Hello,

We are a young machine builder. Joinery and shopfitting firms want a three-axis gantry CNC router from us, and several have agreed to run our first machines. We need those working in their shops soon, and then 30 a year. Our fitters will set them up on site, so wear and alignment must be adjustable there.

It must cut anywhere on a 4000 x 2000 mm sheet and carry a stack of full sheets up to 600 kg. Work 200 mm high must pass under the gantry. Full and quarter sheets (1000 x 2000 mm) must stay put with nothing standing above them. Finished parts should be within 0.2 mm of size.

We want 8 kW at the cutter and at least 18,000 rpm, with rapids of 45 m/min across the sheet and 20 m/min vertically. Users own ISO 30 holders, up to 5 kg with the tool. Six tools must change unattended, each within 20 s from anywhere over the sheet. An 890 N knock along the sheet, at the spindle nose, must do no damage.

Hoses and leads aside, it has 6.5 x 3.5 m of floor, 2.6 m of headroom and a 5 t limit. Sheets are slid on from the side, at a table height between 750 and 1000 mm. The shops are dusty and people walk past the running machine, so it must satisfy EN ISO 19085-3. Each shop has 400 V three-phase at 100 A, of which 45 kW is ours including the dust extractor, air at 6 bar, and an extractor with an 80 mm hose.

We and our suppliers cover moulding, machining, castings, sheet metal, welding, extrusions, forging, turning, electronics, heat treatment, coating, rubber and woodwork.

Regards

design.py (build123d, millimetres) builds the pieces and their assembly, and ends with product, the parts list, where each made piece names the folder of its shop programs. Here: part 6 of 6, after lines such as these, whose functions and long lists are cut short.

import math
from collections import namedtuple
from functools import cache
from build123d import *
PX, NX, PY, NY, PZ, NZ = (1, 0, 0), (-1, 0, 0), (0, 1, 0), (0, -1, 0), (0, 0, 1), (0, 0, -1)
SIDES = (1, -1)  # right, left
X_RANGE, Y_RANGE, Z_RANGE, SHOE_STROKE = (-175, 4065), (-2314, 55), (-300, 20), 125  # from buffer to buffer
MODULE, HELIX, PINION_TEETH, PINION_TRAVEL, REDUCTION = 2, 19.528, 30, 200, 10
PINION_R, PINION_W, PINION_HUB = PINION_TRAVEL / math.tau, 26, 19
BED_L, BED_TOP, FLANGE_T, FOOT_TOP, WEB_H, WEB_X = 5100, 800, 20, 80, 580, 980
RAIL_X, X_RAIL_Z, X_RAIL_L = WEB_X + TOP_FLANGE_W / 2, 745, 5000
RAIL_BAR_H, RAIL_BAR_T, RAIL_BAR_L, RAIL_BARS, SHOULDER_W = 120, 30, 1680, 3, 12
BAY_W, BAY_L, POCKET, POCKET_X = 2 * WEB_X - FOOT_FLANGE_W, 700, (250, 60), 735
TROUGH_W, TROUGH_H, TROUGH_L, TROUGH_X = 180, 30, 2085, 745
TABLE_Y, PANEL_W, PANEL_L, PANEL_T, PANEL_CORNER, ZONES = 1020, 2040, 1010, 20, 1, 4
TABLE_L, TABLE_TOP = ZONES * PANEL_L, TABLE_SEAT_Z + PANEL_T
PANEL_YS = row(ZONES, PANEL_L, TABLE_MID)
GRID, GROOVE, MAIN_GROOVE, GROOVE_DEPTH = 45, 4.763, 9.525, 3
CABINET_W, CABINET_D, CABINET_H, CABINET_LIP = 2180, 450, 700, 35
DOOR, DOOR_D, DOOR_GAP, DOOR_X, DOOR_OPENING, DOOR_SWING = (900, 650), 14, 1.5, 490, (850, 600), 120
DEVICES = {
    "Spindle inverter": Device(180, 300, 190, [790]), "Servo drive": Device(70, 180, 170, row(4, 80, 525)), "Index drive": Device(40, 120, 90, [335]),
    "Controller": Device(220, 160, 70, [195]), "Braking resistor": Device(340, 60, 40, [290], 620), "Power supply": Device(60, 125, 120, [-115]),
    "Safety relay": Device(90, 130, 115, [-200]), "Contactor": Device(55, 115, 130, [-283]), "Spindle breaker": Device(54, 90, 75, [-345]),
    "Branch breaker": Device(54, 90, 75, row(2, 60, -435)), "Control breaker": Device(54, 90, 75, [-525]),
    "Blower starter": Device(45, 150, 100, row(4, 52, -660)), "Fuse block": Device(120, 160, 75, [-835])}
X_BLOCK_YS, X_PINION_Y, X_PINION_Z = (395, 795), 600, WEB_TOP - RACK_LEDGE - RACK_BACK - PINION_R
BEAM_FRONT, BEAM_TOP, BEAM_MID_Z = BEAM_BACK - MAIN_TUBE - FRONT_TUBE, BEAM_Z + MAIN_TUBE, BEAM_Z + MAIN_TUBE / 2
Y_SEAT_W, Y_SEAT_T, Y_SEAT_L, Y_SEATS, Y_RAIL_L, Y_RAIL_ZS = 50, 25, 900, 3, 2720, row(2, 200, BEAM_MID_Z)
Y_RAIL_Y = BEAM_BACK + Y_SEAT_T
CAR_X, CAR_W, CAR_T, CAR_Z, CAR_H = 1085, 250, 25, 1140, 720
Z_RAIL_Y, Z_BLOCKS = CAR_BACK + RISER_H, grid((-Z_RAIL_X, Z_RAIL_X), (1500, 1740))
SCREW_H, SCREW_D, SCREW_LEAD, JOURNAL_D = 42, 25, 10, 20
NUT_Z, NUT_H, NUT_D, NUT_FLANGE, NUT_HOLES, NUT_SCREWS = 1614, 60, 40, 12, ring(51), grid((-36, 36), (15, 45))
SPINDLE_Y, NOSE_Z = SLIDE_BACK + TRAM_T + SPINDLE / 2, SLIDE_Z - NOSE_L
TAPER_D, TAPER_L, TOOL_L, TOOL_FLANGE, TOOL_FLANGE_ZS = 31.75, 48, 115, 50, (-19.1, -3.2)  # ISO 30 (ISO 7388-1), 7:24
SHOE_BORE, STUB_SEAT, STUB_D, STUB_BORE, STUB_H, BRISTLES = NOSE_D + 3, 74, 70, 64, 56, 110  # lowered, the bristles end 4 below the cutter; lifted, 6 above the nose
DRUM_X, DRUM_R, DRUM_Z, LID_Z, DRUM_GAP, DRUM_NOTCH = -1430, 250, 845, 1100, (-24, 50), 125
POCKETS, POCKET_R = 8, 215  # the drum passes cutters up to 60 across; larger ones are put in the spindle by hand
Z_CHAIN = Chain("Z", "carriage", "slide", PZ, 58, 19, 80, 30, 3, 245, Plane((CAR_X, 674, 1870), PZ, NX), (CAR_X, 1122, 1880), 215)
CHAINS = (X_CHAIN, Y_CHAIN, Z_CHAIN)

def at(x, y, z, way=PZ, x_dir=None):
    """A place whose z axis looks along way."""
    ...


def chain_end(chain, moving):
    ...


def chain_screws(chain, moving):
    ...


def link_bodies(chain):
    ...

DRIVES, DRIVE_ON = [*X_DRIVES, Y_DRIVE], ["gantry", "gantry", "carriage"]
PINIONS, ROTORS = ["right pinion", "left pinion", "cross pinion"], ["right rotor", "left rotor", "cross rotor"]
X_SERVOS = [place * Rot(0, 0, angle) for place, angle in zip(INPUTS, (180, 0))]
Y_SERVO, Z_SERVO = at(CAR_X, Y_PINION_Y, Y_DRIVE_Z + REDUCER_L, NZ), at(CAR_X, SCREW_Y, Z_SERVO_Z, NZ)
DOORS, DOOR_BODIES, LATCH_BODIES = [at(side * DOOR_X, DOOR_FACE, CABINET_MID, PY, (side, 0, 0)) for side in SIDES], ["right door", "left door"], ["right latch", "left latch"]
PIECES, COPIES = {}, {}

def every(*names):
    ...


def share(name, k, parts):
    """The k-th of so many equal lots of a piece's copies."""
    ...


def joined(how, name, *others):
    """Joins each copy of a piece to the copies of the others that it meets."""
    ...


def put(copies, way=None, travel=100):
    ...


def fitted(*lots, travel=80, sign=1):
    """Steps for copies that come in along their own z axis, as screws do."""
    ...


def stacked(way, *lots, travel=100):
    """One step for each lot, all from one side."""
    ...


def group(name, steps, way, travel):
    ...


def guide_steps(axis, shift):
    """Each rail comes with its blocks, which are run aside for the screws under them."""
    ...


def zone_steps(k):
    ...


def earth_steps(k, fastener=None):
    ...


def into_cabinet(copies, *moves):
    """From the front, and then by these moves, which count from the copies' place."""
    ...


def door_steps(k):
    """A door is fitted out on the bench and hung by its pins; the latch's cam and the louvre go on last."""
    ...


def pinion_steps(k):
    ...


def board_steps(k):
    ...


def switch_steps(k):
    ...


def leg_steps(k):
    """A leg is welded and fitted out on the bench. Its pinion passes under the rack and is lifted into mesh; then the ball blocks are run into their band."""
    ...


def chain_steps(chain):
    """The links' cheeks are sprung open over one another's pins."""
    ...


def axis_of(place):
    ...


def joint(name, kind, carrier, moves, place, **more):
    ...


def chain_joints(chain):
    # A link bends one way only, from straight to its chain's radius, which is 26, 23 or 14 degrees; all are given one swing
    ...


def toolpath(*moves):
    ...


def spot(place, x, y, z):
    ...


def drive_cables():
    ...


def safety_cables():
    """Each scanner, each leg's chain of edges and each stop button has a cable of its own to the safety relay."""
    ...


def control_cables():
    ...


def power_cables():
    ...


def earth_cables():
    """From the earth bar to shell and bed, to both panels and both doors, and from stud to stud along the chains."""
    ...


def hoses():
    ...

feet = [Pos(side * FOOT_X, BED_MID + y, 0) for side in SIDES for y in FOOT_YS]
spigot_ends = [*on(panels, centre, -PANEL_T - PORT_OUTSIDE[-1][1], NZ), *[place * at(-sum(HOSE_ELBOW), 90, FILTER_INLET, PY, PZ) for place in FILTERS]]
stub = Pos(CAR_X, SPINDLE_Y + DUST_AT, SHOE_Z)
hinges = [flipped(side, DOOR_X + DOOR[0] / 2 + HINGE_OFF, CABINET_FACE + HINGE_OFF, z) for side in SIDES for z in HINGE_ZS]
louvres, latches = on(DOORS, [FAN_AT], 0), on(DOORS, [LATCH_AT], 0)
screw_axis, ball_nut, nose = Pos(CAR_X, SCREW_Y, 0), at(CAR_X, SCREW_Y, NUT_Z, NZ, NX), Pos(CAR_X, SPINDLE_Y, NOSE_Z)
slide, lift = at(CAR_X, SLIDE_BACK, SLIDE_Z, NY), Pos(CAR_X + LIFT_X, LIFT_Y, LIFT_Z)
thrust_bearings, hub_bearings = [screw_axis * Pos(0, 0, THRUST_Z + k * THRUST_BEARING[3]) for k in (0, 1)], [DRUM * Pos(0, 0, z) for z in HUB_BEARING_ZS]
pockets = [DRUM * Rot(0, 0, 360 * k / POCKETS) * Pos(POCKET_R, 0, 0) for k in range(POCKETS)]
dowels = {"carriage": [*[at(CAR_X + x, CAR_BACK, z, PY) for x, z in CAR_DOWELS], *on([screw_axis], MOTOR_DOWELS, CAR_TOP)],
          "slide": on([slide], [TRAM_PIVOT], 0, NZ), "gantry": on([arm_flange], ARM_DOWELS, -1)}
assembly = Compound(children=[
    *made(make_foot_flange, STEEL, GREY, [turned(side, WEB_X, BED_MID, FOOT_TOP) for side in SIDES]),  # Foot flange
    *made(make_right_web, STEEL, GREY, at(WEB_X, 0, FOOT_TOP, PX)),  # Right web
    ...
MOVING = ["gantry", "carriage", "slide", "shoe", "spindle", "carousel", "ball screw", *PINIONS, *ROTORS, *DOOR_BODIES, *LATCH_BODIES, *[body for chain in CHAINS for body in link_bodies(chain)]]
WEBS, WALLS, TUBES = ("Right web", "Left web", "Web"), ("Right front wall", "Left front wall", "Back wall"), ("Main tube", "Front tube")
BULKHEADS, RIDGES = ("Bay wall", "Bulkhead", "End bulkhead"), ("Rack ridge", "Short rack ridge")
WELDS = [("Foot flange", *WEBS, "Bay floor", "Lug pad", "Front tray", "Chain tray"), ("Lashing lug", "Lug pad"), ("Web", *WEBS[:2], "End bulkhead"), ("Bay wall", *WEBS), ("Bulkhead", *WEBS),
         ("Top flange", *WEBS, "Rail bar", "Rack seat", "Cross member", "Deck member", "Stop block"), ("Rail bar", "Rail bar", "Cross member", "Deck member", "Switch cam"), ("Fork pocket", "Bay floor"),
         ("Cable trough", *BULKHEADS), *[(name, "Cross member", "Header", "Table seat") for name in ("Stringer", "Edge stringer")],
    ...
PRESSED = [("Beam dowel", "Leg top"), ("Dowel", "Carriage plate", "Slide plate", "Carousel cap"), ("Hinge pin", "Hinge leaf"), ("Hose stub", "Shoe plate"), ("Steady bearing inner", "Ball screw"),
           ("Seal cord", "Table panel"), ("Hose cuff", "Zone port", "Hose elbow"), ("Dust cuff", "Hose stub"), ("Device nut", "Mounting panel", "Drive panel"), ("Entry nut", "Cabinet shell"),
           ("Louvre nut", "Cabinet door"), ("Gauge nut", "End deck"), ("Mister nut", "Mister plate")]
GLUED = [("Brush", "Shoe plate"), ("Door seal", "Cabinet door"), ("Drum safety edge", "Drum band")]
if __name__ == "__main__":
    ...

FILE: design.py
    GROMMETS = [("Hose grommet", "Bay wall", "Bulkhead"), ("Air grommet", "Left web"), ("Web grommet", "Right web"), ("Floor grommet", "Leg floor"),
                ("Wall grommet", "Back wall"), ("Duct grommet", "Front tube"), ("Mister grommet", "Mister plate"), ("Hood grommet", "Hood chain side"), ("Post grommet", "Chain post")]
    SERVO_TORQUE, SERVO_PEAK, RAPID, Z_RAPID = 5.4, 3, 917, 417  # N m, times rated, mm/s
    RACK_FORCE = round(SERVO_TORQUE * REDUCTION * 0.94 / PINION_R * 1000, -1)
    SCREW_FORCE = round(SERVO_TORQUE * math.tau * 0.9 / SCREW_LEAD * 1000, -1)
    REDUCERS = [("X reducer", 1), ("X reducer", 2), ("Y reducer", 1)]

    bed_steps = [
        put(every("Foot flange")), *stacked(PZ, "Bay floor"), *stacked(NY, "Fork pocket", travel=BAY_L), *stacked(PZ, every(*WEBS[:2]), "Web"),
        *stacked(PZ, every(*BULKHEADS), travel=WEB_H + 20), *stacked(PY, every("Cable trough")[:2], every("Cable trough")[2:], travel=2 * TROUGH_L + 20),
        *stacked(PZ, "Lug pad", every("Lashing lug", "Front tray"), "Chain tray", "Top flange", *[every("Rail bar")[k::RAIL_BARS] for k in range(RAIL_BARS)]), *stacked(NZ, "Stop block"),
        *fitted(every("Rack seat")[::2], every("Rack seat")[1::2], every("Switch cam")[:4]), *stacked(PZ, every("Cross member", "Deck member"), every("Stringer", "Edge stringer"), "Header", "Table seat", travel=150),
        *[step for n in range(1, len(feet) + 1) for step in group(f"foot {n}", [put([f"Foot-{n}"]), put([f"Foot nut-{n}"], PZ, 50)], NZ, 40)],
        *guide_steps("X", (0, 200, 0)), *stacked(NZ, every("Long rack")[0:4:2], every("Long rack")[1:4:2], every("Short rack")[:2]), *fitted("X rack screw"),
        *fitted("Buffer", "Cable cleat", "Cleat screw", travel=50), *stacked(NY, "Trough edging", travel=20)]
    vacuum_steps = [
        *fitted("Hose grommet", "Air grommet", "Web grommet", "Rubber mount", travel=20), *stacked(NY, "Blower", travel=450), *fitted("Blower washer", "Blower screw", travel=20), *fitted("Exhaust", "Inlet bend"),
        *[put([f"Filter-{k + 1}", f"Filter element-{k + 1}", f"Filter lid-{k + 1}", *share("Filter clip", k, ZONES)], PZ) for k in range(ZONES)], *fitted("Hose elbow", travel=20),
        *fitted(every("Hose cuff")[ZONES:], every("Hose clamp")[ZONES:], travel=40), *[step for k in range(ZONES) for step in zone_steps(k)],
        *fitted("Panel screw", "Seal cord", "Side trim", "Trim screw"), put(every("Air unit", "Air knob"), NX), *fitted("Air unit screw", travel=15),
        *group("deck", [put(every("End deck")), *fitted("Gauge nut"), *[put([f"Stop button-{n}", f"Stop button head-{n}"], NY) for n in (1, 2)], *stacked(PY, share("Stop contacts", 0, 2)), *fitted("Tool gauge", "Gauge screw")], PZ, 150),
        *fitted("Deck screw"), *stacked(PZ, "Edge bar"), *fitted("Edge bar screw", travel=40)]
    shell_steps = [
        put(every("Cabinet shell")), *fitted("Entry nut"), *stacked(PX, "Cabinet side"), *stacked(NX, "Switch side"), *stacked(PY, "Cabinet front", "Hinge leaf"),
        *[put([f"Stop button-{n}", f"Stop button head-{n}"], PY) for n in (3, 4)], *[into_cabinet([f"Stop contacts-{n}"], [0, -30, 0], [-side * 200, 0, 0]) for n, side in enumerate(SIDES, 3)]]
    cabinet_steps = [
        *group("cabinet", shell_steps, PY, 100), into_cabinet(every("Right cable entry", "Left cable entry"), [0, 30, 0], [0, 0, 100]), *fitted("Entry screw", travel=30),
        *earth_steps(0), *stacked(PY, "Panel spacer", travel=CABINET_D),
        *[step for k, name in enumerate(("Drive panel", "Mounting panel")) for step in group(name.lower(), [
            put(every(name)), *fitted([nut for nut, *_ in joined("press", "Device nut", name)]), *earth_steps(4 + k), *fitted([f"Earth nut-{k + 1}"])], PY, CABINET_D + 20)],
        *stacked(PY, "Cabinet screw", every(*DEVICES), "Device screw", travel=CABINET_D + 20),
        *stacked(NX, every("Main switch handle", "Mains gland", "Desk socket")), into_cabinet(every("Main switch", "Gland nut", "Socket nut"), [250, 0, 0]), *door_steps(0), *door_steps(1)]
    head_dowels, pivot_dowel, arm_dowels = ([copy.name for copy in COPIES["Dowel"] if copy.body == body] for body in dowels)
    beam_steps = [
        put(every("Main tube")), *[put([f"Diaphragm-{n}"], way, 300) for n, way in ((2, NX), (1, NX), (3, PX), (4, PX))], *stacked(NY, "Front tube"),
        *stacked(PX, "Beam cap", ["End cover-1"]), *stacked(NX, "Carousel cap", ["End cover-2"]), *stacked(NZ, "Beam pad"),
        *stacked(PY, *[every("Rail seat")[k::Y_SEATS] for k in range(Y_SEATS)], "Buffer block", travel=150),
        *stacked(PZ, "End lid", *RIDGES, every("Switch cam")[4:], "Long switch cam"), *fitted("Y buffer", "Duct grommet", arm_dowels), *guide_steps("Y", (-400, 0, 0)),
        *fitted(every("Long rack")[4:], every("Short rack")[2:], "Y rack screw")]
    screw_steps = [
        put(every("Ball screw", "Ball nut")), *stacked(PZ, "Nut housing", travel=220), *fitted("Ball nut screw", "Z buffer"),
        *stacked(NZ, every("Steady bearing outer", "Steady bearing inner"), "Steady block"),
        *group("thrust unit", [put(every("Thrust block")), *[put([f"Thrust bearing outer-{n}", f"Thrust bearing inner-{n}"], PZ) for n in (1, 2)]], PZ, 150),
        *stacked(PZ, "Screw locknut", "Thrust cap", "Thrust cap screw", "Z coupling")]
    carriage_steps = [
        put(every("Carriage plate")), *stacked(NY, "Drive shelf"), *fitted(head_dowels, "Shelf screw", "Carriage striker", "Striker screw"), *group("screw unit", screw_steps, PY, 100), *fitted("Support screw"),
        *group("cross plate", [put(["Drive plate-3"]), *stacked(PY, "Cross guard", share("Guard bolt", 2, 3))], NZ, 100), *fitted(share("Mesh washer", 2, 3), "Y mesh screw"), *earth_steps(2),
        put(every("Y reducer", "Y reducer output", "Y reducer input"), PZ), *pinion_steps(2),
        *[{"put": [copy.name], "path": [[0, 0, 40], [math.copysign(150, copy.place.position.X - CAR_X), 0, 0]]} for copy in COPIES["Reducer bolt"]],
        *switch_steps(2), *switch_steps(5), put(every("Y servo", "Y servo rotor"), PZ), *fitted(share("Servo screw", 2, 4), ["Hub screw-3"]),
        *group("post", [put(every("Chain post")), *fitted("Post grommet"), *stacked(PY, "Z chain anchor", share("Chain screw", 4, 6))], PZ, 100), *fitted("Post screw", "Valve block", "Valve screw"), *board_steps(2)]
    spindle_steps = [
        put(every("Spindle plate")), *stacked(PY, every("Spindle", "Spindle shaft"), every("Lift cylinder", "Lift rod")), *fitted("Spindle screw", "Lift screw"),
        *group("shoe", [put(every("Shoe plate")), *stacked(NZ, "Hose stub", "Brush"), *stacked(PZ, "Nozzle", "Dust cuff", "Dust clamp")], NZ, 170), *fitted("Shoe screw")]
    slide_steps = [
        *fitted("Riser", "Riser screw"), *guide_steps("Z", (0, 0, -120)), *fitted("Motor plate", "Motor plate screw"),
        put(every("Z servo", "Z servo rotor"), PZ), *fitted(share("Servo screw", 3, 4), share("Coupling screw", 0, 2)),
        *stacked(PY, "Nut shim"), *group("slide", [put(every("Slide plate")), *earth_steps(3), *fitted(pivot_dowel, "Chain arm", "Chain arm screw"), put(every("Z chain tow bracket"), Plane(chain_screws(Z_CHAIN, True)[0]).z_dir),
                         *fitted(share("Chain screw", 5, 6), travel=30)], PY, 100),
        *fitted("Z block screw", "Housing screw"), *group("spindle unit", spindle_steps, PY, 100), *fitted("Tram washer", "Tram screw"), put(["Tool holder-1"], NZ),
        *group("Z switch", [put(every("Switch tab")), *switch_steps(3)], PY, 100), *fitted("Tab screw", ["Proximity switch-7"], ["Switch nut-13"])]
    wheel_steps = [
        put(every("Carousel hub")), *stacked(NZ, ["Hub bearing outer-1", "Hub bearing inner-1"], "Outer spacer", "Inner spacer", ["Hub bearing outer-2", "Hub bearing inner-2"]),
        *stacked(PZ, "Carousel wheel"), *stacked(NZ, "Index flag"), *fitted("Wheel screw", "Tool fork", "Fork screw"),
        *[put([f"Tool holder-{k + 1}"], Plane(pockets[k]).x_dir, 50) for k in range(1, POCKETS)]]
    carousel_steps = [
        put(every("Carousel box")), *fitted("Box lug"), *stacked(PX, "Carousel arm", "Arm flange"), *stacked(NZ, "Neck cap", "Neck", "Drum lid", "Drum band", "Carousel shaft", "Shaft screw"),
        *fitted("Box cap", "Box screw", "Breather", "Neck screw"), *stacked(PY, "Drum safety edge"),
        *group("wheel", wheel_steps, NZ, 260), *stacked(NZ, "Hub locknut", "Drive cap", "Drive cap screw", "Index coupling")]
    hood_steps = [put(every("Hood roof")), *stacked(PX, "Hood side"), *stacked(NX, "Hood lug"), *stacked(PY, "Regulator"), *stacked(NY, "Regulator nut"),
                  *fitted(every("Hose holder")[:2], "Holder nut")]

    product = {
        "name": "Gantry CNC router 4000 x 2000",
        "yearly": 30,
        "pieces": PIECES,
        "bodies": {body: [copy.name for copies in COPIES.values() for copy in copies if copy.body == body] for body in ("bed", *MOVING)},
        # The welds are MAG, in short runs. Screws on all that moves go in with thread locker.
        # All laser-cut edges are brushed by hand before the piece is bent, welded or coated.
        # The dowels' holes are reamed through beam and leg together once the gantry runs free, not piece by piece
        "joins": [*[join for names in WELDS for join in joined("weld", *names)], *[join for names in PRESSED for join in joined("press", *names)], *[join for names in GLUED for join in joined("glue", *names)],
                  *[join for names in GROMMETS for join in joined("snap", *names)], *joined("clamp", "Hose clamp", "Hose cuff"), *joined("clamp", "Dust clamp", "Dust cuff"), *joined("clamp", "Trough edging", "Cable trough"),
                  *joined("clamp", "X reducer input", "X servo rotor"), *joined("clamp", "Y reducer input", "Y servo rotor"), *joined("clamp", "Z coupling", "Ball screw", "Z servo rotor"),
                  *joined("clamp", "Index coupling", "Drive cap", "Index shaft"), ["Tool holder-1", "Spindle shaft-1", "clamp"],  # the drawbar pulls it into the taper
                  *[[f"Tool holder-{n}", f"Tool fork-{n}", "snap"] for n in range(2, POCKETS + 1)]],
        "joints": [joint("X", "slide", "bed", "gantry", at(0, X_PINION_Y, X_RAIL_Z, PY), range=X_RANGE),
                   joint("Y", "slide", "gantry", "carriage", at(CAR_X, Y_RAIL_Y, BEAM_MID_Z, PX), range=Y_RANGE),
                   joint("Z", "slide", "carriage", "slide", at(CAR_X, Z_RAIL_Y, NUT_Z), range=Z_RANGE),
                   joint("shoe", "slide", "slide", "shoe", lift, range=(-SHOE_STROKE, 0)),
                   joint("spindle", "hinge", "slide", "spindle", nose),
                   joint("carousel", "hinge", "gantry", "carousel", hub_bearings[0]),
                   joint("ball screw", "hinge", "carriage", "ball screw", thrust_bearings[0]),
                   *[joint(name, "hinge", body, name, place) for name, body, place in zip(PINIONS + ROTORS, 2 * DRIVE_ON, [*DRIVES, *X_SERVOS, Y_SERVO])],
                   *[joint(door, "hinge", "bed", door, hinges[2 * k], range=(-DOOR_SWING, 0), after={latch: 90}, holds_by=[f"Latch cam-{k + 1}", "Cabinet front-1"])
                     for k, (door, latch) in enumerate(zip(DOOR_BODIES, LATCH_BODIES))],
                   *[joint(latch, "hinge", door, latch, latches[k], holds_by=[f"Latch cam-{k + 1}", f"Latch housing-{k + 1}"]) for k, (door, latch) in enumerate(zip(DOOR_BODIES, LATCH_BODIES))],
                   *[hinge for chain in CHAINS for hinge in chain_joints(chain)]],
        "stops": [{"joint": "X", "at": X_RANGE[0], "between": ["Striker-1", "Buffer-1"]}, {"joint": "X", "at": X_RANGE[1], "between": ["Striker-2", "Buffer-2"]},
                  {"joint": "Y", "at": Y_RANGE[1], "between": ["Carriage striker-1", "Y buffer-1"]}, {"joint": "Y", "at": Y_RANGE[0], "between": ["Carriage striker-1", "Y buffer-2"]},
                  {"joint": "Z", "at": Z_RANGE[1], "between": ["Z buffer-1", "Thrust block-1"]}, {"joint": "Z", "at": Z_RANGE[0], "between": ["Z buffer-3", "Steady block-1"]},
                  *[{"joint": door, "at": -DOOR_SWING, "between": [f"Cabinet door-{k + 1}", f"Hinge leaf-{2 * k + 1}"]} for k, door in enumerate(DOOR_BODIES)],
                  *[{"joint": "shoe", "at": end, "between": ["Lift rod-1", "Lift cylinder-1"]} for end in (-SHOE_STROKE, 0)]],
        "loops": [{"between": [link_bodies(chain)[-1], chain.moves], **axis_of(chain_end(chain, True))} for chain in CHAINS],
        "couples": [*[{"follows": pinion, "drive": axis, "ratio": sense * 360 / PINION_TRAVEL, "between": [f"Pinion-{k + 1}", f"Long rack-{2 * k + 1}"], "unit": True}
                      for k, (pinion, axis, sense) in enumerate(zip(PINIONS, "XXY", (-1, 1, 1)))],
                    *[{"follows": rotor, "drive": pinion, "ratio": REDUCTION, "between": [f"{name} input-{n}", f"{name} output-{n}"], "unit": True}
                      for rotor, pinion, (name, n) in zip(ROTORS, PINIONS, REDUCERS)],
                    {"follows": "ball screw", "drive": "Z", "ratio": -360 / SCREW_LEAD, "between": ["Ball screw-1", "Ball nut-1"], "unit": True}],
        "drives": [{"joint": "X", "by": ["X servo-1", "X servo rotor-1"], "rated": 2 * RACK_FORCE, "peak": 2 * RACK_FORCE * SERVO_PEAK, "speed": RAPID},
                   {"joint": "Y", "by": every("Y servo", "Y servo rotor"), "rated": RACK_FORCE, "peak": RACK_FORCE * SERVO_PEAK, "speed": RAPID},
                   {"joint": "Z", "by": every("Z servo", "Z servo rotor"), "rated": SCREW_FORCE, "peak": SCREW_FORCE * SERVO_PEAK, "speed": Z_RAPID, "brake": True},
                   {"joint": "spindle", "by": every("Spindle", "Spindle shaft"), "rated": 7.2, "peak": 8.6, "speed": 24000 * 6},
                   {"joint": "carousel", "by": every("Index motor", "Index shaft"), "rated": 12, "peak": 18, "speed": 180, "brake": True},
                   {"joint": "shoe", "by": every("Lift cylinder", "Lift rod"), "rated": 140, "peak": 140, "speed": 300}],
        "tools": [{"on": "Tool holder-1", "at": [CAR_X, SPINDLE_Y, NOSE_Z - TOOL_L], "payload_kg": 5}],
        # 400 V, three phases, 100 A for 82 A of load: mains gland - main switch - fuse block, all in 35 mm2. The block feeds
        #   by 6 mm2 taps: four starters, 6.5 A each - blower cables, 4 x 1.5 mm2 - blowers; and a 6 A breaker - 1.5 mm2 - the power supply;
        #   by 16 mm2: the contactor, 55 A, and behind it by 6 mm2 taps
        #     a 32 A breaker - 6 mm2 - spindle inverter, 25 A, with its braking resistor - spindle cable, 4 x 4 mm2, through all three chains - spindle;
        #     a 16 A breaker - 2.5 mm2 - servo drives 1 to 4, 10 A peak - motor cables, 4 x 1.5 mm2, and encoder cables, 5 V from the drives - right, left, Y and Z servos;
        #     a 16 A breaker - the dust extractor's lead.
        # Earth, 16 mm2: the fuse block's bar - a stud each on shell with bed, both panels, both doors, gantry, carriage and slide; and a core in every motor cable.
        # 24 V, 20 A, from the power supply: controller, safety relay and its scanners, cabinet fan, index drive (through the safety relay, 8 A - index cable - index motor, brake
        #   and encoder), the Z brake (drive 4's brake output - a pair in the Z motor cable). From the controller: the operator's desk at its socket, the tool gauge,
        #   the spindle's fan, clamp sensors and thermistors (one cable through all three chains), and by a trunk cable each junction board, fused at 2 A:
        #   right leg: X switch, mist valve; left leg: X switch, carousel switch;
        #   hood: Y limit and slow-down switches, both Z switches on one input, the pressure switch, and the release, lower and raise valves.
        # Safety, apart from boards and controller: four stop buttons (two NC contacts each), two scanners (an OSSD pair each) and two chains of edges (an 8k2 loop each)
        #   have their own cables and inputs on the safety relay. The scanners watch the lanes of legs and drum, 1500 ahead and behind (ISO 13855) and 300 to the side;
        #   with a lane entered, the gantry only jogs, at 250 mm/s, from which an edge stops it in 8 mm. On a trip the servos stop in 0.1 s and the inverter brakes
        #   the spindle's 9.5 kJ into its resistor in 2 s. After 3 s the delayed contacts take all torque off and drop the contactor, and the Z brake closes. The blowers run on.
        # Air, 6 bar, free of oil: service unit - long chain - mist lubricator - cross chain - valve block - tool release and shoe lift; and on through the hood's regulator,
        #   at 1.5 bar, to the spindle's air seal.
        # Vacuum, 28 kPa, in each zone: grid - main grooves - channel - port - hose - filter - relief valve - blower - silencer.
        "cables": [*drive_cables(), *control_cables(), *safety_cables(), *power_cables(), *earth_cables(), *hoses()],
        # Each weldment is milled, drilled and painted before anything is screwed to it, and cables go in before the covers
        "order": [*bed_steps, *vacuum_steps, *cabinet_steps, *leg_steps(0), *leg_steps(1), *fitted("X block screw"), *group("beam", beam_steps, PZ, 100),
                  *[{"put": [copy.name], "path": [[0, 0, -40], [math.copysign(200, copy.place.position.X), 0, 0]]} for copy in COPIES["Beam washer"] + COPIES["Beam bolt"]],
                  *group("carriage", carriage_steps, PY, 400), *fitted("Y block screw"), *slide_steps,
                  *switch_steps(4), *group("carousel", carousel_steps, NX, 600), *fitted("Arm screw"), put(every("Index motor", "Index shaft"), NZ),
                  *fitted(share("Coupling screw", 1, 2), "Index screw"), *[{"put": every(name), "path": [[0, 0, 14], [0, 110, 0], [0, 0, -400]]} for name in ("Index washer", "Index nut")],
                  *group("chain side", [put(every("Hood chain side")), *stacked(NX, "Chain ledge", "Hood grommet", "Hood handle"), *fitted("Handle screw")], NX, 100), *fitted(every("Hood screw")[3:6]),
                  *group("hood", hood_steps, PZ, 650), *fitted(every("Hood screw")[:3], every("Hood screw")[6:], every("Hose holder")[2:]),
                  *group("mister plate", [put(every("Mister plate")), *fitted("Mister nut", "Mister grommet")], NY, 80), *fitted("Mister plate screw"),
                  put(every("Mister lid", "Mister tank", "Mister valves"), NY), *fitted("Mister screw"),
                  put(every("X chain anchor", "X chain tow bracket", "Y chain anchor", "Y chain tow bracket"), PZ, 40), *fitted(every("Chain screw")[:8]),
                  *[step for chain in CHAINS for step in chain_steps(chain)],
                  *fitted(every("Short safety edge", "Long safety edge"), "Safety edge screw", "Light barrier", "Barrier screw", travel=50),
                  *[{"put": every(name), "path": [[0, 0, -40], [side * 10, 0, 0], [0, -700, 0]]} for side, name in zip(SIDES, ("Right leg cover", "Left leg cover"))], *fitted("Cover screw", travel=12)],
        "show": toolpath((1.0, {"X": 700, "Y": -350, "spindle": 360}),
                         (0.7, {"Z": -268, "shoe": -SHOE_STROKE, "spindle": 1080}),
                         (1.7, {"X": 2200, "spindle": 2880}), (1.3, {"Y": -1500, "spindle": 4320}),
                         (0.7, {"Z": 0, "shoe": 0, "spindle": 4680}),
                         (1.0, {"Y": DRUM_X + POCKET_R - CAR_X}), (0.6, {"carousel": 360 / POCKETS})),
        "carries": [{"on": every("Table panel"), "newtons": 6000}],
        "spec": {"grams": 4200000,
                 "volts": 400, "watts": 45000,  # with the extractor
                 "flows": [{"of": "air", "bar": -0.28, "in": [0, PANEL_YS[0], TABLE_TOP - GROOVE_DEPTH - 1], "out": list(spot(spigot_ends[0], 0, 0, -1)), "bore": 38},
                           {"of": "air", "bar": -0.2, "in": list(spot(stub, 0, 0, 0)), "out": list(spot(stub, 0, 0, STUB_H - 1)), "bore": 60}],
                 "loads": [{"on": "Spindle-1", "newtons": 890, "way": [0, 1, 0], "at": [CAR_X, SPINDLE_Y, NOSE_Z]}]}}
